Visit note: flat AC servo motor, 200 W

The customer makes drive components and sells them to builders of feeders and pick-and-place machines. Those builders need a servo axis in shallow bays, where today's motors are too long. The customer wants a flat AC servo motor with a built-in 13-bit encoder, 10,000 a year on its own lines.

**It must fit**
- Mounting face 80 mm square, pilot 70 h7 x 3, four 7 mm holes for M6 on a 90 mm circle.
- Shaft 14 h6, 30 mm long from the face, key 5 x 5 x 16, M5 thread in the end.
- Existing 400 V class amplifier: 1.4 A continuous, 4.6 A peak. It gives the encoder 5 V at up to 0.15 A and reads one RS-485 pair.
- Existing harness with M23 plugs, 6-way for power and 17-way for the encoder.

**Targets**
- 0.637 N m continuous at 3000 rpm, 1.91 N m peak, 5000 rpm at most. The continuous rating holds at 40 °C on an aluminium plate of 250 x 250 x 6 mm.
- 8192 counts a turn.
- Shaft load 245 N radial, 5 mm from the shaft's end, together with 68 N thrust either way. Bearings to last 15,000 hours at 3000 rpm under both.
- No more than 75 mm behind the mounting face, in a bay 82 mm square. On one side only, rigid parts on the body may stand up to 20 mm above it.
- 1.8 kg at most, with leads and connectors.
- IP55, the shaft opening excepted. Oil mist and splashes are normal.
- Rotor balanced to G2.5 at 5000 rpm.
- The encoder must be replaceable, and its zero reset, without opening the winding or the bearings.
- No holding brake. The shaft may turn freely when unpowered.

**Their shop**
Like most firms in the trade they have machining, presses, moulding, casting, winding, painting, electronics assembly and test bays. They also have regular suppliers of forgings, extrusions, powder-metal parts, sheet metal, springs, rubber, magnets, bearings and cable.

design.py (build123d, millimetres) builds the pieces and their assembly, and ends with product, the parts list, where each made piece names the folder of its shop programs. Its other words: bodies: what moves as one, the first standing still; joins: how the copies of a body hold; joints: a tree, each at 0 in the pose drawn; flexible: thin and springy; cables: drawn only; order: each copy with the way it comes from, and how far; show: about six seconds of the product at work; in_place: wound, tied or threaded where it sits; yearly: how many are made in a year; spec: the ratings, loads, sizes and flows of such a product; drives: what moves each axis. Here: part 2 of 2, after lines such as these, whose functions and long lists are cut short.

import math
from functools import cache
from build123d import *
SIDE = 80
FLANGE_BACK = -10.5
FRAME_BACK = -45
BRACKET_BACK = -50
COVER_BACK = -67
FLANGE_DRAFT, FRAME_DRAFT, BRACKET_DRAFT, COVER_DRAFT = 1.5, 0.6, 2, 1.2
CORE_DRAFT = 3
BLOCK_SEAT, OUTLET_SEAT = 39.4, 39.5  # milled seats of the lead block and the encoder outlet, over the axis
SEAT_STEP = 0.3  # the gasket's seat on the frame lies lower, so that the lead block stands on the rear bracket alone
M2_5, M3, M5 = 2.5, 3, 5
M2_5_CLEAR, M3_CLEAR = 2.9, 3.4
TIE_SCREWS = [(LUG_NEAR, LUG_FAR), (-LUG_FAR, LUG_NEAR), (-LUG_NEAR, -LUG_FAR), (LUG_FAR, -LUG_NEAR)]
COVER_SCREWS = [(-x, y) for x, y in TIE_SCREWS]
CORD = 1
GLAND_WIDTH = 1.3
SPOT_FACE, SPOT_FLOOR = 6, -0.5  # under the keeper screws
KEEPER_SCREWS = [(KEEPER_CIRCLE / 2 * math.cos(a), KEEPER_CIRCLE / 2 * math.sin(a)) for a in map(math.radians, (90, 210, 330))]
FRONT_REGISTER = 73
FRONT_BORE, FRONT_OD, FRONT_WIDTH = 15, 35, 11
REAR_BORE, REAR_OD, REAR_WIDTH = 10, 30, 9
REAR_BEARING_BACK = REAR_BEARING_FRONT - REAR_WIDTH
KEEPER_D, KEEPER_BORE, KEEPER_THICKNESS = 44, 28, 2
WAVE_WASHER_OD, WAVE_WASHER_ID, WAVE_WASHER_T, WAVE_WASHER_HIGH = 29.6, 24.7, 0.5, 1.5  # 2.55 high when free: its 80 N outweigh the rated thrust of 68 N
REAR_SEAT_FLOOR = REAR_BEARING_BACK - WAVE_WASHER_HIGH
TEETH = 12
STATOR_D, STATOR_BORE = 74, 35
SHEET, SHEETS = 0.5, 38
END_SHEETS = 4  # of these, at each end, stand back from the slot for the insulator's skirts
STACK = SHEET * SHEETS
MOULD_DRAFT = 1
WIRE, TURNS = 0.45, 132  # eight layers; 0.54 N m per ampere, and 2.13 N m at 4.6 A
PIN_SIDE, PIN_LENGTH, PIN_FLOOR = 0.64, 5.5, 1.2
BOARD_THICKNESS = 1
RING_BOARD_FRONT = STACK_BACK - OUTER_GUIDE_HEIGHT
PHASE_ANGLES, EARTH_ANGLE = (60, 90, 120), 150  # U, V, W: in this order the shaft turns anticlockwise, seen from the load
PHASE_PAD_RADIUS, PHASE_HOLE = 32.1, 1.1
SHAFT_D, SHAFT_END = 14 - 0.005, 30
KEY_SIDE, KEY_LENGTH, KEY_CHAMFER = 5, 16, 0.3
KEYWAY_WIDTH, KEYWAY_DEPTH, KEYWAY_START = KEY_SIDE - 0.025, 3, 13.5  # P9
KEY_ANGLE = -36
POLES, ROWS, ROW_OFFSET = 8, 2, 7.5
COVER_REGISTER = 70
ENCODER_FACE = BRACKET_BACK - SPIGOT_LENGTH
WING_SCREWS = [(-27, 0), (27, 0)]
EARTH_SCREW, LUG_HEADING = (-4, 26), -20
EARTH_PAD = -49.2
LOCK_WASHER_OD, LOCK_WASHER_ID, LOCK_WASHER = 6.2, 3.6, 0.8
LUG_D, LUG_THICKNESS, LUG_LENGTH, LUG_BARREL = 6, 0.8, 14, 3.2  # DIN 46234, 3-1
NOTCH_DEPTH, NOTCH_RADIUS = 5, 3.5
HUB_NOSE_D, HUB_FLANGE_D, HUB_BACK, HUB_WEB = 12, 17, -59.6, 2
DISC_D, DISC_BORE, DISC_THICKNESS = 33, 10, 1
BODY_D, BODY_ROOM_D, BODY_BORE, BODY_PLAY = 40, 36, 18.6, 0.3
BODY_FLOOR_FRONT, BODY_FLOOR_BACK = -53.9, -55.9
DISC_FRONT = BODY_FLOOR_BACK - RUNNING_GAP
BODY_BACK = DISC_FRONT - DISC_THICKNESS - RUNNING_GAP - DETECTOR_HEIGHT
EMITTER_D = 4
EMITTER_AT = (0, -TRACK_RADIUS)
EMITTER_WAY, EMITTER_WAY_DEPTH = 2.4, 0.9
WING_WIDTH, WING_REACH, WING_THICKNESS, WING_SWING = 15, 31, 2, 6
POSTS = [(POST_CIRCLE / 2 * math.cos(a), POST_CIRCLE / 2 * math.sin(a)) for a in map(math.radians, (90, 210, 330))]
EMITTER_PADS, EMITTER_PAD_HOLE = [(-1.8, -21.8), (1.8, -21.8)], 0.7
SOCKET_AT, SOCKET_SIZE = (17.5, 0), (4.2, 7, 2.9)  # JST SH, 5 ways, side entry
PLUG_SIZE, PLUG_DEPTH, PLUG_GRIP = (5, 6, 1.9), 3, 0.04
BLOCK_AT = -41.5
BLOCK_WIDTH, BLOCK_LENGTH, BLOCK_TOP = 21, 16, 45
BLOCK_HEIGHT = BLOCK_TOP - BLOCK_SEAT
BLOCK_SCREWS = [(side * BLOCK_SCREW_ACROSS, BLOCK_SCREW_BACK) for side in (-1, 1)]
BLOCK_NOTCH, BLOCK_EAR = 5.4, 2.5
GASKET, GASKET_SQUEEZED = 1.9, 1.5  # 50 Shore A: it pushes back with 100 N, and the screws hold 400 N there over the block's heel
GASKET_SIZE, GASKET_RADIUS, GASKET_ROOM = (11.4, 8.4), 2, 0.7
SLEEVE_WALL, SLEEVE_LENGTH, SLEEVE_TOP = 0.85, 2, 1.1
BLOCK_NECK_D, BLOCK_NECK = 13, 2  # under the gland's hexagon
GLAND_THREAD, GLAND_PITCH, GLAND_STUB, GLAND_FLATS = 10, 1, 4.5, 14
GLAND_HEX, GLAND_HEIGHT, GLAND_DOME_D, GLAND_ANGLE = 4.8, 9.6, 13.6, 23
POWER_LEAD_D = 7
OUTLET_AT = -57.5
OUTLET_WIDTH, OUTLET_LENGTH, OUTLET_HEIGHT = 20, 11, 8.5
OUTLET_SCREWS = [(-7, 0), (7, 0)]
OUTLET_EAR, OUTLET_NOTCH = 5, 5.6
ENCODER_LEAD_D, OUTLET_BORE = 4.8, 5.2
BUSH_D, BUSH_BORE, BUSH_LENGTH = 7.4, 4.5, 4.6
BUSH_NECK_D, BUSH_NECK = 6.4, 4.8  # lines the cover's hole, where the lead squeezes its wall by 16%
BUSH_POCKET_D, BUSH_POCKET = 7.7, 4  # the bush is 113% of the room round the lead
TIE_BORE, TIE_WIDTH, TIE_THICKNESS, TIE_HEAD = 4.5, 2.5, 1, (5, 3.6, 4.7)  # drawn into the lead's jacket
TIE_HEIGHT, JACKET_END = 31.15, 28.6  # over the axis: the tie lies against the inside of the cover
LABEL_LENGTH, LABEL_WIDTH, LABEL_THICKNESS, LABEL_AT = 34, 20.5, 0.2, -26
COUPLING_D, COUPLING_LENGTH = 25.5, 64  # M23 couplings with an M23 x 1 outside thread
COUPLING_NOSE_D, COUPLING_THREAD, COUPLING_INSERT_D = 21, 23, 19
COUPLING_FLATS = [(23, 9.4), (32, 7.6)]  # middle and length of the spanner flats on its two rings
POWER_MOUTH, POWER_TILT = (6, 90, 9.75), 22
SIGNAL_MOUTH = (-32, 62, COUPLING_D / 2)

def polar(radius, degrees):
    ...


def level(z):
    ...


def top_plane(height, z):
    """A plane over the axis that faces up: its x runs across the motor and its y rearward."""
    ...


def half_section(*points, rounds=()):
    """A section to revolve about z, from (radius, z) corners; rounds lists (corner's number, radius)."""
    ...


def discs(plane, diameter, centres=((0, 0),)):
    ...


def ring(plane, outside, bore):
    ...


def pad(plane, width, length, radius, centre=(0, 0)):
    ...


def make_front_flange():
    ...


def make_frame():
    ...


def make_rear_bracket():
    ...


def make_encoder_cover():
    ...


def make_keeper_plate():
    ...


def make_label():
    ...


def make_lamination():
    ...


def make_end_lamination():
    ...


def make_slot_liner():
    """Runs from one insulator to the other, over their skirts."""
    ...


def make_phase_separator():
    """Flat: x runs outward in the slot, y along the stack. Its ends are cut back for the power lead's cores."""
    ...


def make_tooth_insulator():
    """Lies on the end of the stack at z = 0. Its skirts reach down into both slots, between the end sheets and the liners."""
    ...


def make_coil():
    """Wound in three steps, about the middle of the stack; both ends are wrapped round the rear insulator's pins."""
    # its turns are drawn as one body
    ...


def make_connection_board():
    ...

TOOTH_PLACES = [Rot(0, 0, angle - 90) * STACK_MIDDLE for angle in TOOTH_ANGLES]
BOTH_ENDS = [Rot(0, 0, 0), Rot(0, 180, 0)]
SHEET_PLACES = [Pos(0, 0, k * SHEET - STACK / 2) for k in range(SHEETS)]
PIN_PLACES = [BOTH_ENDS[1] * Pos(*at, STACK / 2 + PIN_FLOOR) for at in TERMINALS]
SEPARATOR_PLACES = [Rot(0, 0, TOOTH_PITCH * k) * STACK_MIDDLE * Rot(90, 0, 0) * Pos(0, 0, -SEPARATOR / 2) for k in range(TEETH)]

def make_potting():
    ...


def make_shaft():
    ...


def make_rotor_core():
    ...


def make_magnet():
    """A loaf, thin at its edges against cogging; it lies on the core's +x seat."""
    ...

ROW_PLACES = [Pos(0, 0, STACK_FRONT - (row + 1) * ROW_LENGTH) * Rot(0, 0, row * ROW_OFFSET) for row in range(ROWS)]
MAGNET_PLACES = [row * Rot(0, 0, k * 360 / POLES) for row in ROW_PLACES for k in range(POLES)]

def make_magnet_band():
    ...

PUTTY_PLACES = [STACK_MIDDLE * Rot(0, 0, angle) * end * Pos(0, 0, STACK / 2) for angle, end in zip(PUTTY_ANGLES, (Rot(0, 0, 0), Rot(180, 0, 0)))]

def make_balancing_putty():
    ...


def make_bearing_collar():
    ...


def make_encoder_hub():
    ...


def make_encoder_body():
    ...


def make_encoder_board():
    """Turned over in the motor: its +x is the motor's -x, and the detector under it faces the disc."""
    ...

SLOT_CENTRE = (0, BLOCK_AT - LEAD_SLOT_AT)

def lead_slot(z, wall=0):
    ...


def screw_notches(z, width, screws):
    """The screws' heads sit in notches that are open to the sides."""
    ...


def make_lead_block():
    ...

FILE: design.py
@cache
def make_lead_gasket():
    """Lies on the frame alone. Its two sleeves line the frame's slot and the block's window, so that the cores touch no metal."""
    with BuildPart() as gasket:
        extrude(pad(Plane.XY, *GASKET_SIZE, GASKET_RADIUS, SLOT_CENTRE), amount=GASKET)
        extrude(lead_slot(0), amount=-SLEEVE_LENGTH, taper=MOULD_DRAFT)
        extrude(lead_slot(GASKET), amount=SLEEVE_TOP, taper=CORE_DRAFT)
        extrude(lead_slot(-SLEEVE_LENGTH, SLEEVE_WALL), amount=SLEEVE_LENGTH + GASKET + SLEEVE_TOP, mode=Mode.SUBTRACT)
    return gasket.part


@cache
def outlet_bores():
    """Screw holes, the bush's pocket and the lead's bore."""
    with BuildPart() as bores:
        extrude(discs(level(OUTLET_EAR), M2_5_CLEAR, OUTLET_SCREWS), amount=-OUTLET_EAR, taper=-MOULD_DRAFT)
        extrude(discs(Plane.XY, BUSH_POCKET_D), amount=BUSH_POCKET, taper=MOULD_DRAFT)
        extrude(discs(level(OUTLET_HEIGHT), OUTLET_BORE), amount=-OUTLET_HEIGHT, taper=-MOULD_DRAFT)
    return bores.part


@cache
def make_encoder_outlet():
    with BuildPart() as outlet:
        extrude(pad(Plane.XY, OUTLET_WIDTH, OUTLET_LENGTH, 1.6), amount=OUTLET_HEIGHT, taper=MOULD_DRAFT)
        fillet(outlet.faces().sort_by(Axis.Z)[-1].edges(), 0.4)
        extrude(screw_notches(OUTLET_EAR, OUTLET_NOTCH, OUTLET_SCREWS), amount=OUTLET_HEIGHT, taper=-MOULD_DRAFT, mode=Mode.SUBTRACT)
        add(outlet_bores(), mode=Mode.SUBTRACT)
    return outlet.part


@cache
def make_cable_bush():
    """Tight on the lead and larger than its pocket: the outlet's screws press it into the jacket and onto the cover."""
    with BuildPart() as bush:
        extrude(ring(Plane.XY, BUSH_D, BUSH_BORE), amount=BUSH_LENGTH)
        extrude(ring(Plane.XY, BUSH_NECK_D, BUSH_BORE), amount=-BUSH_NECK)
        chamfer(bush.edges().group_by(Axis.Z)[0].sort_by(SortBy.RADIUS)[-1], 0.3)
    return bush.part


# ---------------------------------------------------------------- bought parts

@cache
def make_cap_screw(length):
    """ISO 4762, M3."""
    with BuildPart() as screw:
        revolve(half_section((0, -length), (1.14, -length), (1.5, 0.36 - length), (1.5, 0), (2.75, 0), (2.75, 2.7), (2.5, 3), (0, 3)), axis=Axis.Z)
        with BuildSketch(level(3)):
            RegularPolygon(1.25, 6, major_radius=False)
        extrude(amount=-1.65, mode=Mode.SUBTRACT)
    return screw.part


PAN_HEADS = {2.2: (4.2, 1.8), 2.5: (5, 2.1), 3: (5.6, 2.4)}


@cache
def make_pan_screw(d, length, point=0):
    """ISO 7045, or a tapping screw if it has a point."""
    head, height = PAN_HEADS[d]
    tip = [(0.2, -length), (d / 2, point - length)] if point else [(0.38 * d, -length), (d / 2, 0.12 * d - length)]
    with BuildPart() as screw:
        revolve(half_section((0, -length), *tip, (d / 2, 0), (head / 2, 0), (head / 2, height), (0, height), rounds=[(5, 0.55 * height)]), axis=Axis.Z)
        with BuildSketch(level(height)):
            Rectangle(0.55 * head, 0.13 * head)
            Rectangle(0.13 * head, 0.55 * head)
        extrude(amount=-0.55 * height, mode=Mode.SUBTRACT)
    return screw.part


def bearing_radii(bore, outside):
    """The inner ring's land, the balls' circle, and a ball."""
    return (bore + 0.32 * (outside - bore)) / 2, (bore + outside) / 4, 0.14 * (outside - bore)


@cache
def make_inner_ring(bore, outside, width):
    land, pitch, ball = bearing_radii(bore, outside)
    with BuildPart() as inner:
        extrude(ring(Plane.XY, 2 * land, bore), amount=width)
        chamfer(inner.edges().filter_by(GeomType.CIRCLE).group_by(SortBy.RADIUS)[0], 0.3)
        with Locations((0, 0, width / 2)):
            Torus(pitch, ball + 0.05, mode=Mode.SUBTRACT)
    return inner.part


@cache
def make_outer_ring(bore, outside, width):
    # the seals and the row of balls are drawn as part of this ring
    land, pitch, ball = bearing_radii(bore, outside)
    with BuildPart() as outer:
        extrude(ring(Plane.XY, outside, 2 * land + 0.4), amount=width)
        chamfer(outer.edges().filter_by(GeomType.CIRCLE).group_by(SortBy.RADIUS)[-1], 0.3)
        with Locations((0, 0, width / 2)):
            Torus(pitch, ball)
    return outer.part


@cache
def make_o_ring(bore):
    with BuildPart() as o_ring:
        Torus((bore + CORD) / 2, CORD / 2)
    return o_ring.part


def wave_edge(radius):
    turns = [math.radians(10 * i) for i in range(36)]
    wave = (WAVE_WASHER_HIGH - WAVE_WASHER_T) / 2
    return Edge.make_spline([(radius * math.cos(a), radius * math.sin(a), wave + wave * math.cos(3 * a)) for a in turns], periodic=True)


@cache
def make_wave_washer():
    with BuildPart() as washer:
        sheet = Face.make_surface_from_curves(wave_edge(WAVE_WASHER_ID / 2), wave_edge(WAVE_WASHER_OD / 2))
        extrude(sheet, amount=WAVE_WASHER_T, dir=(0, 0, 1))
    return washer.part


@cache
def make_lock_washer():
    """DIN 127 B, pressed flat."""
    with BuildPart() as washer:
        extrude(ring(Plane.XY, LOCK_WASHER_OD, LOCK_WASHER_ID), amount=LOCK_WASHER)
        with Locations(Location((LOCK_WASHER_OD / 2, 0, LOCK_WASHER / 2), (30, 0, 0))):
            Box(LOCK_WASHER_OD / 2, 0.25, 4 * LOCK_WASHER, mode=Mode.SUBTRACT)
    return washer.part


@cache
def make_key():
    with BuildPart() as key:
        with BuildSketch():
            SlotOverall(KEY_LENGTH, KEY_SIDE)
        extrude(amount=KEY_SIDE)
        chamfer(key.faces().sort_by(Axis.Z)[0].edges() + key.faces().sort_by(Axis.Z)[-1].edges(), KEY_CHAMFER)
    return key.part


@cache
def make_terminal_pin():
    with BuildPart() as pin:
        Box(PIN_SIDE, PIN_SIDE, PIN_LENGTH, align=(Align.CENTER, Align.CENTER, Align.MIN))
        chamfer(pin.edges().group_by(Axis.Z)[-1], 0.2)
    return pin.part


@cache
def make_cable_tie():
    """Closed round the z axis, with its tail cut off."""
    with BuildPart() as tie:
        extrude(ring(Plane.XY, TIE_BORE + 2 * TIE_THICKNESS, TIE_BORE), amount=TIE_WIDTH / 2, both=True)
        with Locations(Rot(0, 0, -90) * Pos(0, (TIE_BORE + TIE_THICKNESS + TIE_HEAD[1]) / 2)):
            Box(*TIE_HEAD)
    return tie.part


@cache
def make_code_disc():
    with BuildPart() as disc:
        extrude(ring(Plane.XY, DISC_D, DISC_BORE), amount=DISC_THICKNESS)
    return disc.part


@cache
def make_emitter():
    with BuildPart() as emitter:
        extrude(discs(Plane.XY, EMITTER_D), amount=BODY_FLOOR_FRONT - BODY_FLOOR_BACK)
        fillet(emitter.edges().sort_by(Axis.Z)[0], 0.6)
    return emitter.part


def plug_section(x, play=0):
    """The plug's section, with its key."""
    with BuildSketch(Plane.YZ.offset(x)) as section:
        with Locations((0, SOCKET_SIZE[2] / 2)):
            Rectangle(PLUG_SIZE[1] + play, PLUG_SIZE[2] + play)
        with Locations((2, SOCKET_SIZE[2] / 2 + PLUG_SIZE[2] / 2)):
            Rectangle(0.6 + play, 0.4 + play)
    return section.sketch


@cache
def make_board_socket():
    with BuildPart() as socket:
        Box(*SOCKET_SIZE, align=(Align.CENTER, Align.CENTER, Align.MIN))
        extrude(plug_section(SOCKET_SIZE[0] / 2), amount=-PLUG_DEPTH, mode=Mode.SUBTRACT)
    return socket.part


@cache
def make_lead_plug():
    with BuildPart() as plug:
        extrude(plug_section(SOCKET_SIZE[0] / 2 - PLUG_DEPTH, PLUG_GRIP), amount=PLUG_SIZE[0])
    return plug.part


@cache
def make_earth_lug():
    with BuildPart() as lug:
        with BuildSketch():
            Circle(LUG_D / 2)
            Rectangle(LUG_LENGTH / 2, LUG_BARREL - 1, align=(Align.MIN, Align.CENTER))
            Circle(1.6, mode=Mode.SUBTRACT)
        extrude(amount=LUG_THICKNESS)
        with BuildSketch(Plane.YZ.offset(LUG_LENGTH - LUG_D / 2)):
            with Locations((0, LUG_BARREL / 2)):
                Circle(LUG_BARREL / 2)
                Circle(0.8, mode=Mode.SUBTRACT)
        extrude(amount=-5)
    return lug.part


@cache
def make_cable_gland():
    bore, dome = POWER_LEAD_D / 2, GLAND_DOME_D / 2
    corner = GLAND_FLATS / math.sqrt(3)
    with BuildPart() as gland:
        with BuildSketch():
            RegularPolygon(GLAND_FLATS / 2, 6, major_radius=False)
        extrude(amount=GLAND_HEX)
        revolve(half_section((0, 0), (dome, 0), (corner, 0.6), (corner, GLAND_HEX - 0.6), (dome, GLAND_HEX), (0, GLAND_HEX)), axis=Axis.Z, mode=Mode.INTERSECT)
        revolve(half_section((0, GLAND_HEX), (dome, GLAND_HEX), (dome, GLAND_HEIGHT), (0, GLAND_HEIGHT), rounds=[(2, 1.2)]), axis=Axis.Z)
        extrude(discs(Plane.XY, GLAND_THREAD), amount=-GLAND_STUB)
        Hole(bore)
    return gland.part


@cache
def make_coupling_shell(lead):
    """The mouth lies at z = 0 and the lead leaves toward +z."""
    nose, thread, barrel = COUPLING_NOSE_D / 2, COUPLING_THREAD / 2, COUPLING_D / 2
    crests = [point for z in range(7, 15) for point in ((thread - 0.12, z), (thread, z + 0.5))]  # shallow rings for the thread
    with BuildPart() as shell:
        revolve(half_section(
            (COUPLING_INSERT_D / 2, 0), (nose, 0), (nose, 6.5), *crests, (nose, 15.5), (nose, 18), (barrel - 0.6, 18), (barrel, 18.6),
            (barrel, 27.6), (barrel - 0.4, 28), (barrel, 28.4), (barrel, 35.6), (barrel - 0.6, 36), (barrel - 0.6, 37), (barrel, 37.4),
            (barrel, 50), (nose, 51), (nose, 53), (barrel - 0.8, 53), (barrel - 0.8, 61), (nose - 2, COUPLING_LENGTH), (lead / 2, COUPLING_LENGTH),
            (lead / 2, 54), (COUPLING_INSERT_D / 2 - 1, 50), (COUPLING_INSERT_D / 2 - 1, 26), (COUPLING_INSERT_D / 2 + 0.5, 26),
            (COUPLING_INSERT_D / 2 + 0.5, 22), (COUPLING_INSERT_D / 2, 22)), axis=Axis.Z)
        for middle, length in COUPLING_FLATS:
            with Locations((0, 0, middle)), PolarLocations(barrel - 0.7, 2, 90):
                Box(2, COUPLING_D, length, align=(Align.MIN, Align.CENTER, Align.CENTER), mode=Mode.SUBTRACT)
        with Locations((0, 0, 58.6)), PolarLocations(barrel - 1.8, 6):
            Box(2, COUPLING_D, 11.2, align=(Align.MIN, Align.CENTER, Align.CENTER), mode=Mode.SUBTRACT)
    return shell.part


@cache
def make_coupling_insert(pin, circles):
    """circles lists (radius, number of pins)."""
    with BuildPart() as insert:
        extrude(discs(level(0.2), COUPLING_INSERT_D), amount=25.8)
        extrude(discs(level(22), COUPLING_INSERT_D + 1), amount=4)
        extrude(discs(level(0.2), COUPLING_INSERT_D - 2), amount=11, mode=Mode.SUBTRACT)
        with BuildSketch(level(0.2)):  # key
            with Locations((0, COUPLING_INSERT_D / 2 - 1)):
                Rectangle(2, 1.6)
        extrude(amount=11)
        extrude(discs(level(2), pin, [polar(r, 360 * k / n) for r, n in circles for k in range(n)]), amount=10)
    return insert.part


# ---------------------------------------------------------------- places

MOTOR = Location(Plane((0, 0, SIDE / 2), x_dir=(0, 1, 0), z_dir=(1, 0, 0)))
ROTOR = MOTOR * Rot(0, 0, KEY_ANGLE)
REARWARD = Rot(0, 180, 0)
BLOCK = MOTOR * Location(top_plane(BLOCK_SEAT, BLOCK_AT))
OUTLET = MOTOR * Location(top_plane(OUTLET_SEAT, OUTLET_AT))
BOARD = MOTOR * Pos(0, 0, BODY_BACK) * REARWARD
SOCKET = BOARD * Pos(*SOCKET_AT, BOARD_THICKNESS)
LUG = MOTOR * Pos(*EARTH_SCREW, EARTH_PAD) * Rot(0, 0, LUG_HEADING)
LABEL = MOTOR * Pos(-SIDE / 2, 0, FLANGE_BACK) * Rot(0, -90 - FRAME_DRAFT, 0) * Pos(LABEL_AT - FLANGE_BACK, 0, 0)
POWER_COUPLING = Pos(POWER_MOUTH) * Rot(0, POWER_TILT - 90, 0)
SIGNAL_COUPLING = Pos(SIGNAL_MOUTH) * Rot(0, -90, 0)

if __name__ == "__main__":
    assembly = Compound(children=[
        MOTOR * make_frame(),  # Frame-1
        MOTOR * make_front_flange(),  # Front flange-1
        MOTOR * make_rear_bracket(),  # Rear bracket-1
        MOTOR * make_encoder_cover(),  # Encoder cover-1
        LABEL * make_label(),  # Label-1
        *[MOTOR * tooth * sheet * make_lamination() for tooth in TOOTH_PLACES for sheet in SHEET_PLACES[END_SHEETS:-END_SHEETS]],  # Lamination
        *[MOTOR * tooth * sheet * make_end_lamination() for tooth in TOOTH_PLACES for sheet in SHEET_PLACES[:END_SHEETS] + SHEET_PLACES[-END_SHEETS:]],  # End lamination
        *[MOTOR * tooth * end * make_slot_liner() for tooth in TOOTH_PLACES for end in BOTH_ENDS],  # Slot liner
        *[MOTOR * tooth * end * Pos(0, 0, STACK / 2) * make_tooth_insulator() for tooth in TOOTH_PLACES for end in BOTH_ENDS],  # Tooth insulator
        *[MOTOR * tooth * pin * make_terminal_pin() for tooth in TOOTH_PLACES for pin in PIN_PLACES],  # Terminal pin
        *[MOTOR * tooth * make_coil() for tooth in TOOTH_PLACES],  # Coil
        *[MOTOR * slot * make_phase_separator() for slot in SEPARATOR_PLACES],  # Phase separator
        MOTOR * Pos(0, 0, RING_BOARD_FRONT - BOARD_THICKNESS) * make_connection_board(),  # Connection board-1
        MOTOR * make_potting(),  # Potting-1
        ROTOR * make_shaft(),  # Shaft-1
        ROTOR * Location(top_plane(SHAFT_D / 2 - KEYWAY_DEPTH, KEYWAY_START + KEY_LENGTH / 2)) * Rot(0, 0, 90) * make_key(),  # Key-1
        *[ROTOR * row * make_rotor_core() for row in ROW_PLACES],  # Rotor core
        *[ROTOR * place * make_magnet() for place in MAGNET_PLACES],  # Magnet
        ROTOR * make_magnet_band(),  # Magnet band-1
        *[ROTOR * place * make_balancing_putty() for place in PUTTY_PLACES],  # Balancing putty
        ROTOR * make_bearing_collar(),  # Bearing collar-1
        ROTOR * Pos(0, 0, -FRONT_WIDTH) * make_inner_ring(FRONT_BORE, FRONT_OD, FRONT_WIDTH),  # Front bearing inner ring-1
        MOTOR * Pos(0, 0, -FRONT_WIDTH) * make_outer_ring(FRONT_BORE, FRONT_OD, FRONT_WIDTH),  # Front bearing outer ring-1
        ROTOR * Pos(0, 0, REAR_BEARING_BACK) * make_inner_ring(REAR_BORE, REAR_OD, REAR_WIDTH),  # Rear bearing inner ring-1
        MOTOR * Pos(0, 0, REAR_BEARING_BACK) * make_outer_ring(REAR_BORE, REAR_OD, REAR_WIDTH),  # Rear bearing outer ring-1
        MOTOR * Pos(0, 0, REAR_SEAT_FLOOR) * make_wave_washer(),  # Wave washer-1
        MOTOR * Pos(0, 0, -FRONT_WIDTH - KEEPER_THICKNESS) * make_keeper_plate(),  # Keeper plate-1
        *[MOTOR * Pos(*at, SPOT_FLOOR) * make_pan_screw(M3, 12) for at in KEEPER_SCREWS],  # Keeper screw
        *[MOTOR * Pos(*at, BRACKET_BACK) * REARWARD * make_cap_screw(45) for at in TIE_SCREWS],  # Tie screw
        *[MOTOR * Pos(*at, COVER_BACK + NOTCH_DEPTH) * REARWARD * make_cap_screw(16) for at in COVER_SCREWS],  # Cover screw
        MOTOR * Pos(0, 0, FLANGE_BACK - GLAND_WIDTH / 2) * make_o_ring(FRONT_REGISTER),  # Flange O-ring-1
        MOTOR * Pos(0, 0, FRAME_BACK + GLAND_WIDTH / 2) * make_o_ring(STATOR_D),  # Bracket O-ring-1
        MOTOR * Pos(0, 0, BRACKET_BACK - GLAND_WIDTH / 2) * make_o_ring(COVER_REGISTER),  # Cover O-ring-1
        LUG * make_earth_lug(),  # Earth lug-1
        LUG * Pos(0, 0, LUG_THICKNESS) * make_lock_washer(),  # Earth washer-1
        LUG * Pos(0, 0, LUG_THICKNESS + LOCK_WASHER) * make_pan_screw(M3, 5),  # Earth screw-1
        ROTOR * make_encoder_hub(),  # Encoder hub-1
        ROTOR * Pos(0, 0, DISC_FRONT - DISC_THICKNESS) * make_code_disc(),  # Code disc-1
        ROTOR * Pos(0, 0, HUB_BACK) * REARWARD * make_pan_screw(M3, 8),  # Hub screw-1
        MOTOR * make_encoder_body(),  # Encoder body-1
        MOTOR * Pos(*EMITTER_AT, BODY_FLOOR_BACK) * make_emitter(),  # Emitter-1
        *[MOTOR * Pos(*at, ENCODER_FACE - WING_THICKNESS) * REARWARD * make_pan_screw(M3, 6) for at in WING_SCREWS],  # Wing screw
        BOARD * make_encoder_board(),  # Encoder board-1
        *[BOARD * Pos(*at, BOARD_THICKNESS) * make_pan_screw(2.2, 6.5, 1.75) for at in POSTS],  # Board screw
        SOCKET * make_board_socket(),  # Board socket-1
        SOCKET * make_lead_plug(),  # Lead plug-1
        BLOCK * make_lead_block(),  # Lead block-1
        BLOCK * Pos(0, 0, (GASKET_SQUEEZED - GASKET) / 2 - SEAT_STEP) * make_lead_gasket(),  # Lead gasket-1
        *[BLOCK * Pos(*at, BLOCK_EAR) * make_pan_screw(M2_5, 6) for at in BLOCK_SCREWS],  # Block screw
        BLOCK * Pos(0, 0, BLOCK_HEIGHT + BLOCK_NECK) * Rot(0, 0, GLAND_ANGLE) * make_cable_gland(),  # Cable gland-1
        OUTLET * make_encoder_outlet(),  # Encoder outlet-1
        OUTLET * Pos(0, 0, (BUSH_POCKET - BUSH_LENGTH) / 2) * make_cable_bush(),  # Cable bush-1
        OUTLET * Pos(0, 0, TIE_HEIGHT - OUTLET_SEAT) * make_cable_tie(),  # Cable tie-1
        *[OUTLET * Pos(*at, OUTLET_EAR) * make_pan_screw(M2_5, 8) for at in OUTLET_SCREWS],  # Outlet screw
        POWER_COUPLING * make_coupling_shell(POWER_LEAD_D),  # Power connector shell-1
        POWER_COUPLING * make_coupling_insert(2, ((5.2, 6),)),  # Power connector insert-1
        SIGNAL_COUPLING * make_coupling_shell(ENCODER_LEAD_D),  # Encoder connector shell-1
        SIGNAL_COUPLING * make_coupling_insert(1, ((6.2, 12), (2.8, 5))),  # Encoder connector insert-1
    ])


def copies(name, count, first=1):
    return [f"{name}-{k}" for k in range(first, first + count)]


def made(name, material, finish, **more):
    return {name: {"folder": name.lower().replace(" ", "_"), "material": material, "finish": finish, **more}}


def thread(d, pitch, start, end, male=False):
    return {"male": male, "d": d, "pitch": pitch, "from": list(start), "to": list(end)}


def on_motor(x, y, z, way):
    """A cable's point and heading, given about the motor's axis."""
    return ["housing", [z, x, y + SIDE / 2], [way[2], way[0], way[1]]]


def round_the_stator(radius, angle, z, out=0, along=0, axial=0):
    (cx, cy), (x, y) = polar(1, angle), polar(radius, angle)
    return on_motor(x, y, z, (out * cx - along * cy, out * cy + along * cx, axial))


def free(point, way):
    return ["housing", list(point), list(way)]


def power_core(finish, side, z, *way):
    """One core of the power lead, from the gland through the gasket's sleeve, where it leans to its side."""
    return {"d": CORE_D_POWER, "finish": finish, "through": [
        on_motor(0.7 * side, BLOCK_TOP - 1, z, (0, -1, 0)), on_motor(1.3 * side, BLOCK_SEAT - 1, z, (0.45 * side, -1, 0)), *way]}


def phase_way(angle, z):
    """Round the stator's rim, then in between two insulators to the phase's pad."""
    along = math.copysign(1, angle - 90)
    return [round_the_stator(CORE_WAY, 90 + 10 * along, z, out=-0.1, along=along), round_the_stator(CORE_WAY, angle - 10 * along, z, along=along),
            round_the_stator(PHASE_PAD_RADIUS, angle, RING_BOARD_FRONT, out=-0.8, along=0.45 * along, axial=-0.55)]


def signal_core(finish, pin):
    """One core of the encoder lead, round the encoder body to its place in the plug."""
    mouth, z = -SOCKET_AT[0] - SOCKET_SIZE[0] / 2 - PLUG_SIZE[0] + PLUG_DEPTH, BODY_BACK - BOARD_THICKNESS - SOCKET_SIZE[2] / 2
    return {"d": CORE_D_SIGNAL, "finish": finish, "through": [
        on_motor(0, JACKET_END, OUTLET_AT + 0.9 * pin, (0, -1, 0)), on_motor(-3.6, JACKET_END - 3.6, OUTLET_AT + 0.9 * pin, (-1, 0, 0)),
        round_the_stator(27.5 + 0.6 * pin, 125, z + 2 + 0.7 * pin, out=0.15, along=1, axial=-0.2),
        round_the_stator(29 + 0.9 * pin, 160, z, along=1), on_motor(mouth, -pin, z, (1, 0, 0))]}


def emitter_wire(finish, side):
    x, y = EMITTER_PADS[side > 0]
    z = BODY_FLOOR_FRONT - EMITTER_WAY_DEPTH / 2
    return {"d": 0.6, "finish": finish, "through": [
        on_motor(0.6 * side, EMITTER_AT[1] - EMITTER_D / 2, z, (0, -1, 0)), on_motor(0.6 * side, 0.8 - BODY_D / 2, z, (0, -1, 0)),
        on_motor(x / 2, y, z - 2.3, (0.2 * side, -0.1, -1)), on_motor(x, y, BODY_BACK, (0.3 * side, 0.15, -1))]}


def into(coupling, depth):
    axis = coupling.z_axis.direction
    return free(tuple((coupling * Pos(0, 0, depth)).position), tuple(-axis))


FRONT, REAR, UP, DOWN = [1, 0, 0], [-1, 0, 0], [0, 0, 1], [0, 0, -1]


def outward(angle):
    return [0, *polar(1, angle)]


def segment_sheets(k):
    """From the rear to the front."""
    middle, ends = SHEETS - 2 * END_SHEETS, copies("End lamination", 2 * END_SHEETS, 2 * END_SHEETS * k + 1)
    return [*ends[:END_SHEETS], *copies("Lamination", middle, middle * k + 1), *ends[END_SHEETS:]]


def segment_steps(k):
    (left, right), (front, rear) = copies("Slot liner", 2, 2 * k + 1), copies("Tooth insulator", 2, 2 * k + 1)
    return [*[{"put": [sheet], "from": FRONT, "travel": 3} for sheet in segment_sheets(k)],  # in the stamping die
            {"put": [rear], "from": REAR, "travel": 5}, {"put": copies("Terminal pin", 2, 2 * k + 1), "from": REAR, "travel": 6},
            {"put": [left, right], "from": FRONT, "travel": 20}, {"put": [front], "from": FRONT, "travel": 5},
            {"put": [f"Coil-{k + 1}"], "in_place": "wound"}]


def segment_joins(k):
    sheets, coil, (front, rear) = segment_sheets(k), f"Coil-{k + 1}", copies("Tooth insulator", 2, 2 * k + 1)
    return [*[[a, b, "press"] for a, b in zip(sheets, sheets[1:])],  # the interlocks
            *[[pin, other, how] for pin in copies("Terminal pin", 2, 2 * k + 1) for other, how in ((rear, "press"), (coil, "solder"), ("Connection board-1", "solder"))],
            *[[cast_in, "Potting-1", "glue"] for cast_in in (sheets[-1], coil, front, rear, f"Phase separator-{k + 1}")]]


BLACK = "#262724 paint"
BLACK_PLASTIC = "#1c1c1c plastic"
POWER_CONNECTOR = "circular connector M23, cable coupling, 6 pins, 630 V, 20 A, IP67"
SIGNAL_CONNECTOR = "circular connector M23, cable coupling, 17 pins, 60 V, 3 A, IP67"
CORE_D_POWER, CORE_D_SIGNAL = 1.3, 0.8
CORE_WAY, CORES_FRONT, CORES_REAR = 35.2, -39.2, -40.5
EARTH_LOOP, EARTH_LOOP_OUT, EARTH_LOOP_IN = -47.6, 31.4, 22
LOCKED_SCREWS = [(copies("Keeper screw", 3), "Keeper plate-1"), (copies("Tie screw", 4), "Front flange-1"), (["Hub screw-1"], "Shaft-1"),
                 ([*copies("Cover screw", 4), *copies("Wing screw", 2)], "Rear bracket-1"), (copies("Block screw", 2), "Rear bracket-1"),
                 (copies("Outlet screw", 2), "Encoder cover-1"), (["Cable gland-1"], "Lead block-1")]
LUG_END = [at + step for at, step in zip(EARTH_SCREW, polar(LUG_LENGTH - LUG_D / 2, LUG_HEADING))]

product = {
    "name": "Flat AC servo motor, 200 W, 80 mm flange",
    "yearly": 10000,
    "pieces": {
        **made("Front flange", "aluminium A380", "aluminium", inside=BLACK),  # black where it stays as cast, rim and pilot's face too, and bright where it is turned
        **made("Frame", "aluminium A380", BLACK),
        **made("Rear bracket", "aluminium A380", BLACK),
        **made("Encoder cover", "aluminium A380", BLACK),
        **made("Keeper plate", "steel DC01", "zinc steel"),
        **made("Label", "PET", "white plastic"),
        **made("Lamination", "electrical steel M400-50A", "steel"),
        **made("End lamination", "electrical steel M400-50A", "steel"),
        **made("Slot liner", "PET", "#efe9d8 plastic"),
        **made("Phase separator", "PET", "#efe9d8 plastic"),
        **made("Tooth insulator", "PBT-GF30 V0", "#e8e2cf plastic"),
        **made("Connection board", "FR4", "green"),
        **made("Shaft", "steel C45", "bright steel"),
        **made("Rotor core", "sintered steel", "steel"),
        **made("Bearing collar", "stainless steel 420", "stainless steel"),
        **made("Encoder hub", "aluminium 6061-T6", "aluminium"),
        **made("Encoder body", "PPS-GF40", BLACK_PLASTIC),
        **made("Encoder board", "FR4", "green"),
        **made("Lead block", "aluminium A380", BLACK),
        **made("Lead gasket", "rubber NBR", "black rubber"),
        **made("Encoder outlet", "PBT-GF30 V0", BLACK_PLASTIC),
        **made("Cable bush", "rubber NBR", "black rubber"),
        "Coil": {"bought": f"enamelled copper winding wire {WIRE} mm, grade 2, class F, {TURNS} turns", "material": "copper", "finish": "copper", "grams": 12.2},
        "Terminal pin": {"bought": f"tinned brass terminal pin, {PIN_SIDE} square x {PIN_LENGTH}", "material": "brass", "finish": "tin", "grams": 0.019},
        "Potting": {"bought": "filled epoxy potting resin, class F", "material": "epoxy resin", "finish": "#33322f plastic", "grams": 56},
        "Magnet": {"bought": "neodymium loaf magnet N45SH 9.8 x 2.75 x 9.5, nickel plated", "material": "neodymium", "finish": "nickel", "grams": 1.55},
        "Magnet band": {"bought": "glass fibre banding tape, epoxy impregnated", "material": "glass fibre", "finish": "#c9c29a plastic", "grams": 2.2},
        "Balancing putty": {"bought": "two-part epoxy balancing putty, class F", "material": "epoxy resin", "finish": "#3f6fa8 plastic", "grams": 0.1},
        "Key": {"bought": "parallel key DIN6885 A 5 x 5 x 16, steel C45", "material": "steel C45", "finish": "bright steel", "grams": 2.93},
        "Front bearing inner ring": {"bought": "BEARING 6202"},
        "Front bearing outer ring": {"bought": "BEARING 6202"},
        "Rear bearing inner ring": {"bought": "BEARING 6200"},
        "Rear bearing outer ring": {"bought": "BEARING 6200"},
        "Wave washer": {"bought": "wave spring washer for bearing 6200, 29.6 x 24.7 x 0.5, 80 N", "material": "spring steel", "finish": "bright steel", "grams": 0.82, "flexible": True},
        "Keeper screw": {"bought": "ISO7045 M3x12", "finish": "blackened steel"},
        "Tie screw": {"bought": "ISO4762 M3x45"},
        "Cover screw": {"bought": "ISO4762 M3x16", "finish": "blackened steel"},
        "Earth screw": {"bought": "ISO7045 M3x5"},
        "Hub screw": {"bought": "ISO7045 M3x8"},
        "Wing screw": {"bought": "ISO7045 M3x6"},
        "Board screw": {"bought": "TAPPING 2.2x6.5"},
        "Block screw": {"bought": "ISO7045 M2.5x6", "finish": "blackened steel"},
        "Outlet screw": {"bought": "ISO7045 M2.5x8"},
        "Flange O-ring": {"bought": "ORING 73x1"},
        "Bracket O-ring": {"bought": "ORING 74x1"},
        "Cover O-ring": {"bought": "ORING 70x1"},
        "Earth lug": {"bought": "bare crimp ring terminal DIN 46234, 0.5 to 1 mm2, M3", "material": "copper", "finish": "tin", "grams": 0.4},
        "Earth washer": {"bought": "spring lock washer M3, DIN 127 B, 3.1 x 6.2 x 0.8", "material": "zinc steel", "finish": "zinc steel", "grams": 0.114},
        "Code disc": {"bought": "chromed glass code disc for iC-PT3348, 33 x 10 x 1, 2048 lines with index and commutation tracks for 8 poles", "material": "glass", "finish": "chrome", "grams": 1.9},
        "Emitter": {"bought": "infrared LED 850 nm with collimating lens, 4 x 2, 20 mA", "material": "epoxy resin", "finish": "clear", "grams": 0.05},
        "Board socket": {"bought": "JST SH board socket, 5 ways, side entry, 50 V, 1 A", "material": "PA6", "finish": "#e8e2cf plastic", "grams": 0.1},

        "Lead plug": {"bought": "JST SH crimp plug, 5 ways, keyed, 50 V, 1 A", "material": "PA6", "finish": "white plastic", "grams": 0.06},
        "Cable gland": {"bought": "low cable gland M10 x 1, cable 4 to 7 mm, nylon, IP68", "material": "PA6", "finish": BLACK_PLASTIC, "grams": 2,
                        "threads": [thread(GLAND_THREAD, GLAND_PITCH, (0, 0, 0), (0, 0, -GLAND_STUB), male=True)]},
        "Cable tie": {"bought": "cable tie 2.5 x 100, nylon, 80 N", "material": "pa66", "finish": "natural white nylon", "grams": 0.3, "flexible": True},
        "Power connector shell": {"bought": POWER_CONNECTOR, "material": "brass", "finish": "nickel", "grams": 100},
        "Power connector insert": {"bought": POWER_CONNECTOR, "material": "PA6", "finish": "#2f4f9f plastic", "grams": 10},
        "Encoder connector shell": {"bought": SIGNAL_CONNECTOR, "material": "brass", "finish": "nickel", "grams": 100},
        "Encoder connector insert": {"bought": SIGNAL_CONNECTOR, "material": "PA6", "finish": "#2f4f9f plastic", "grams": 10},
    },
    "bodies": {
        "housing": ["Frame-1"],
        "rotor": ["Shaft-1", "Key-1", *copies("Rotor core", ROWS), *copies("Magnet", ROWS * POLES), "Magnet band-1", *copies("Balancing putty", 2),
                  "Bearing collar-1", "Front bearing inner ring-1", "Rear bearing inner ring-1", "Encoder hub-1", "Code disc-1", "Hub screw-1"],
    },
    "joins": [
        *[join for k in range(TEETH) for join in segment_joins(k)],
        ["Potting-1", "Frame-1", "glue"],  # the frame is also shrunk onto the ring of segments, 0.08 tight, though it grips no single sheet all round
        *[[screw, into, "glue"] for screws, into in LOCKED_SCREWS for screw in screws],  # thread lock, which also seals the holes that run through
        *[[core, "Shaft-1", "press"] for core in copies("Rotor core", ROWS)],
        *[[f"Magnet-{k + 1}", f"Rotor core-{k // POLES + 1}", "glue"] for k in range(ROWS * POLES)],
        ["Magnet band-1", "Magnet-1", "glue"], ["Magnet band-1", f"Magnet-{POLES + 1}", "glue"],
        *[[dab, core, "glue"] for dab, core in zip(copies("Balancing putty", 2), copies("Rotor core", ROWS))],
        ["Key-1", "Shaft-1", "press"], ["Bearing collar-1", "Shaft-1", "press"],
        ["Front bearing inner ring-1", "Shaft-1", "press"], ["Rear bearing inner ring-1", "Shaft-1", "press"],
        ["Code disc-1", "Encoder hub-1", "glue"], ["Emitter-1", "Encoder body-1", "glue"],
        ["Board socket-1", "Encoder board-1", "solder"], ["Label-1", "Frame-1", "glue"],
        ["Lead plug-1", "Board socket-1", "press"],  # its ribs and contacts hold it by friction, and it pulls out by hand
    ],
    "joints": [{"name": "shaft", "type": "hinge", "on": "housing", "moves": "rotor", "at": [0, 0, SIDE / 2], "axis": FRONT}],
    "drives": [{"joint": "shaft", "by": ["Coil-1", "Magnet-1"], "rated": 0.637, "peak": 1.91, "speed": 30000, "brake": False}],
    # Supply rails, both from the amplifier, which is a unit of its own and holds the fuses, the overload trip and the stop circuit:
    #   motor: three phases from a 400 V class bridge, 1.4 A rated and 4.6 A peak; power connector, power lead (4 x 0.5 mm2), connection board, 12 coils in star
    #   earth: power connector, power lead, earth lug on a masked pad of the rear bracket; the other castings through their bare joint faces and screws
    #   encoder: 5 V, 0.1 A, and one RS-485 pair; encoder connector, encoder lead (5 V, 0 V, data +, data -, shield), plug, encoder board with a TVS array on the pair
    #   emitter: from the detector's light control through 200 ohms on the encoder board, 18 mA at most, by two wires
    # There is no brake and no fan.
    "cables": [
        {"d": POWER_LEAD_D, "finish": "#e9e8d6 plastic", "through": [
            free((BLOCK_AT, 0, 84), UP), free((BLOCK_AT, 0, 97), UP), free((-47, 2, 114), (-0.5, 0.25, 0.8)), free((-65, 12, 127), (-0.85, 0.5, 0.25)),
            free((-91, 29, 128), (-0.75, 0.6, -0.3)), free((-108, 47, 111), (-0.35, 0.65, -0.65)), free((-112, 66, 91), (0.1, 0.7, -0.75)),
            free((-97, 84, 64), (0.55, 0.3, -0.75)), into(POWER_COUPLING, COUPLING_LENGTH + 6), into(POWER_COUPLING, COUPLING_LENGTH - 8)]},
        {"d": ENCODER_LEAD_D, "finish": "black rubber", "through": [
            free((OUTLET_AT, 0, SIDE / 2 + JACKET_END), UP), free((OUTLET_AT, 0, 86), UP), free((-66, 0, 104), (-0.7, 0, 0.7)), free((-83, 0, 118), (-0.9, 0, 0.45)),
            free((-107, -1, 122), (-1, 0, -0.15)), free((-130, -1, 109), (-0.7, 0.05, -0.7)), free((-144, 4, 86), (-0.35, 0.3, -0.9)),
            free((-148, 15, 62), (0.05, 0.45, -0.9)), free((-142, 28, 40), (0.4, 0.55, -0.7)), into(SIGNAL_COUPLING, COUPLING_LENGTH + 6), into(SIGNAL_COUPLING, COUPLING_LENGTH - 8)]},
        power_core("red plastic", 1, CORES_REAR, *phase_way(PHASE_ANGLES[0], CORES_REAR)),
        power_core("white plastic", 0.4, CORES_FRONT, round_the_stator(PHASE_PAD_RADIUS, PHASE_ANGLES[1], RING_BOARD_FRONT, out=-0.6, along=0.15, axial=-0.8)),
        power_core("blue plastic", -1, CORES_REAR, *phase_way(PHASE_ANGLES[2], CORES_REAR)),
        power_core("green plastic", -1, CORES_FRONT, round_the_stator(CORE_WAY, 100, CORES_FRONT, out=-0.1, along=1), round_the_stator(CORE_WAY, 142, CORES_FRONT, along=1),
                   round_the_stator(32.4, EARTH_ANGLE, -43.2, out=-0.35, axial=-0.9),
                   # a loop in the bracket's room lets the bracket swing aside to reach the earth screw
                   *[round_the_stator(EARTH_LOOP_OUT, angle, EARTH_LOOP, along=-1) for angle in (142, 95, 50)],
                   round_the_stator((EARTH_LOOP_OUT + EARTH_LOOP_IN) / 2, 40, EARTH_LOOP, out=-1), round_the_stator(EARTH_LOOP_IN, 52, EARTH_LOOP, along=1),
                   on_motor(*LUG_END, EARTH_PAD + LUG_BARREL / 2, (*polar(-1, LUG_HEADING), 0))),
        *[signal_core(f"{colour} plastic", pin) for pin, colour in enumerate(("grey", "white", "blue", "black", "red"), -2)],
        emitter_wire("red plastic", -1), emitter_wire("black plastic", 1),
    ],
    "order": [
        *[{"group": f"segment {k + 1}", "steps": segment_steps(k)} for k in range(TEETH)],
        {"group": "stator", "steps": [
            *[{"put": [f"@segment {k + 1}"], "from": FRONT, "travel": 35} for k in range(TEETH)],
            {"put": copies("Phase separator", TEETH), "from": FRONT, "travel": 30},
            {"put": ["Connection board-1"], "from": REAR, "travel": 10}]},
        {"group": "flange", "steps": [
            {"put": ["Front flange-1"]},
            {"put": ["Front bearing inner ring-1", "Front bearing outer ring-1"], "from": REAR, "travel": 15},
            {"put": ["Keeper plate-1"], "from": REAR, "travel": 6},
            {"put": copies("Keeper screw", 3), "from": FRONT, "travel": 18},
            {"put": ["Flange O-ring-1"], "from": REAR, "travel": 5}]},
        {"group": "cores", "steps": [{"put": ["Rotor core-1"]}, {"put": ["Rotor core-2"], "from": REAR, "travel": 5}]},
        {"group": "rotor", "steps": [
            {"put": ["Shaft-1"]},
            {"put": ["@cores"], "from": REAR, "travel": 40},
            {"put": copies("Magnet", POLES), "from": FRONT, "travel": 50},
            {"put": copies("Magnet", POLES, POLES + 1), "from": REAR, "travel": 30},
            {"put": ["Magnet band-1"], "in_place": "wound"},
            # Balancing: the rotor spins on its journals with a half key, and is corrected in two planes to ISO 21940 G2.5 at 5000 rpm, 0.5 g mm a plane.
            {"put": ["Balancing putty-1"], "from": FRONT, "travel": 50},
            {"put": ["Balancing putty-2"], "from": REAR, "travel": 22},
            {"put": ["Rear bearing inner ring-1", "Rear bearing outer ring-1"], "from": REAR, "travel": 18},
            {"put": ["@flange"], "from": FRONT, "travel": 45},  # a sleeve presses on the inner ring, through the shaft's opening
            {"put": ["Bearing collar-1"], "from": FRONT, "travel": 32}]},
        {"group": "bracket", "steps": [
            {"put": ["Rear bracket-1"]},
            {"put": ["Earth lug-1"], "from": FRONT, "travel": 10},
            {"put": ["Earth washer-1"], "from": FRONT, "travel": 10},
            {"put": ["Earth screw-1"], "from": FRONT, "travel": 12},
            {"put": ["Wave washer-1"], "from": FRONT, "travel": 12},
            {"put": ["Bracket O-ring-1"], "from": FRONT, "travel": 5}]},
        {"group": "optics", "steps": [{"put": ["Encoder body-1"]}, {"put": ["Emitter-1"], "from": FRONT, "travel": 5}]},
        {"group": "disc", "steps": [{"put": ["Encoder hub-1"]}, {"put": ["Code disc-1"], "from": REAR, "travel": 5}]},
        {"group": "board", "steps": [{"put": ["Encoder board-1"]}, {"put": ["Board socket-1"], "from": REAR, "travel": 5}]},
        {"group": "cover", "steps": [
            {"put": ["Encoder cover-1"]},
            {"put": ["Cable bush-1"], "from": UP, "travel": 10},
            {"put": ["Cable tie-1"], "in_place": "tied"},
            {"put": ["Encoder outlet-1"], "from": UP, "travel": 10},
            {"put": copies("Outlet screw", 2), "from": UP, "travel": 15}]},
        {"put": ["Frame-1"]},
        {"put": ["@stator"], "from": REAR, "travel": 35},  # into the heated frame; then the power lead's cores go in through the slot and are soldered
        {"put": ["Lead gasket-1"], "from": UP, "travel": 5},
        {"put": ["Potting-1"], "in_place": "poured"},  # the potting fixture holds the gasket down and shuts it round the cores
        {"put": ["@rotor"], "from": FRONT, "travel": 50},
        {"put": ["@bracket"], "from": REAR, "travel": 20},
        {"put": copies("Tie screw", 4), "from": REAR, "travel": 55},
        {"put": ["Lead block-1"], "from": UP, "travel": 8},  # block and gland slide down the lead
        {"put": copies("Block screw", 2), "from": UP, "travel": 10},
        {"put": ["Cable gland-1"], "from": UP, "travel": 8},
        {"put": ["@optics"], "from": REAR, "travel": 10},
        {"put": ["@disc"], "from": REAR, "travel": 10},
        {"put": ["@board"], "from": REAR, "travel": 6},
        {"put": copies("Board screw", 3), "from": REAR, "travel": 10},
        # Commutation: direct current holds the rotor at a pole, the key turns the hub until the board reports the index, and the hub screw
        # is tightened through the key. The wings then trim the last degree, and their screws lock it.
        {"put": ["Hub screw-1"], "from": REAR, "travel": 10},
        {"put": copies("Wing screw", 2), "from": REAR, "travel": 14},
        {"put": ["Lead plug-1"], "from": [0, -1, 0], "travel": 8},
        {"put": ["Cover O-ring-1"], "from": REAR, "travel": 15},
        {"put": ["@cover"], "from": REAR, "travel": 18},
        {"put": copies("Cover screw", 4), "from": REAR, "travel": 22},
        {"put": ["Label-1"], "from": [0, -1, 0], "travel": 5},
        {"put": ["Key-1"], "from": outward(90 + KEY_ANGLE), "travel": 8},
        # each lead is threaded out through its seal and outlet before its connector is crimped on
        {"put": ["Power connector shell-1", "Power connector insert-1"], "from": UP, "travel": 20},
        {"put": ["Encoder connector shell-1", "Encoder connector insert-1"], "from": UP, "travel": 20},
    ],
    "show": [{"move": {"shaft": 90}, "seconds": 0.7}, {"move": {"shaft": 180}, "seconds": 0.7}, {"move": {"shaft": 1260}, "seconds": 2.4},
             {"move": {"shaft": 0}, "seconds": 2.2}],
    # IP55 leaves out the gap round the shaft
    "spec": {"grams": 1660, "volts": 400, "watts": 200, "ip": 55,
             "loads": [{"on": "Shaft-1", "newtons": 245, "way": DOWN, "at": [SHAFT_END - 5, 0, SIDE / 2]},
                       {"on": "Shaft-1", "newtons": 68, "way": REAR, "at": [SHAFT_END, 0, SIDE / 2]}, {"joint": "shaft", "newton_metres": 1.91}],
             "mates": [["Front flange-1", "PCD 90"], ["Shaft-1", "M5"]]},
}
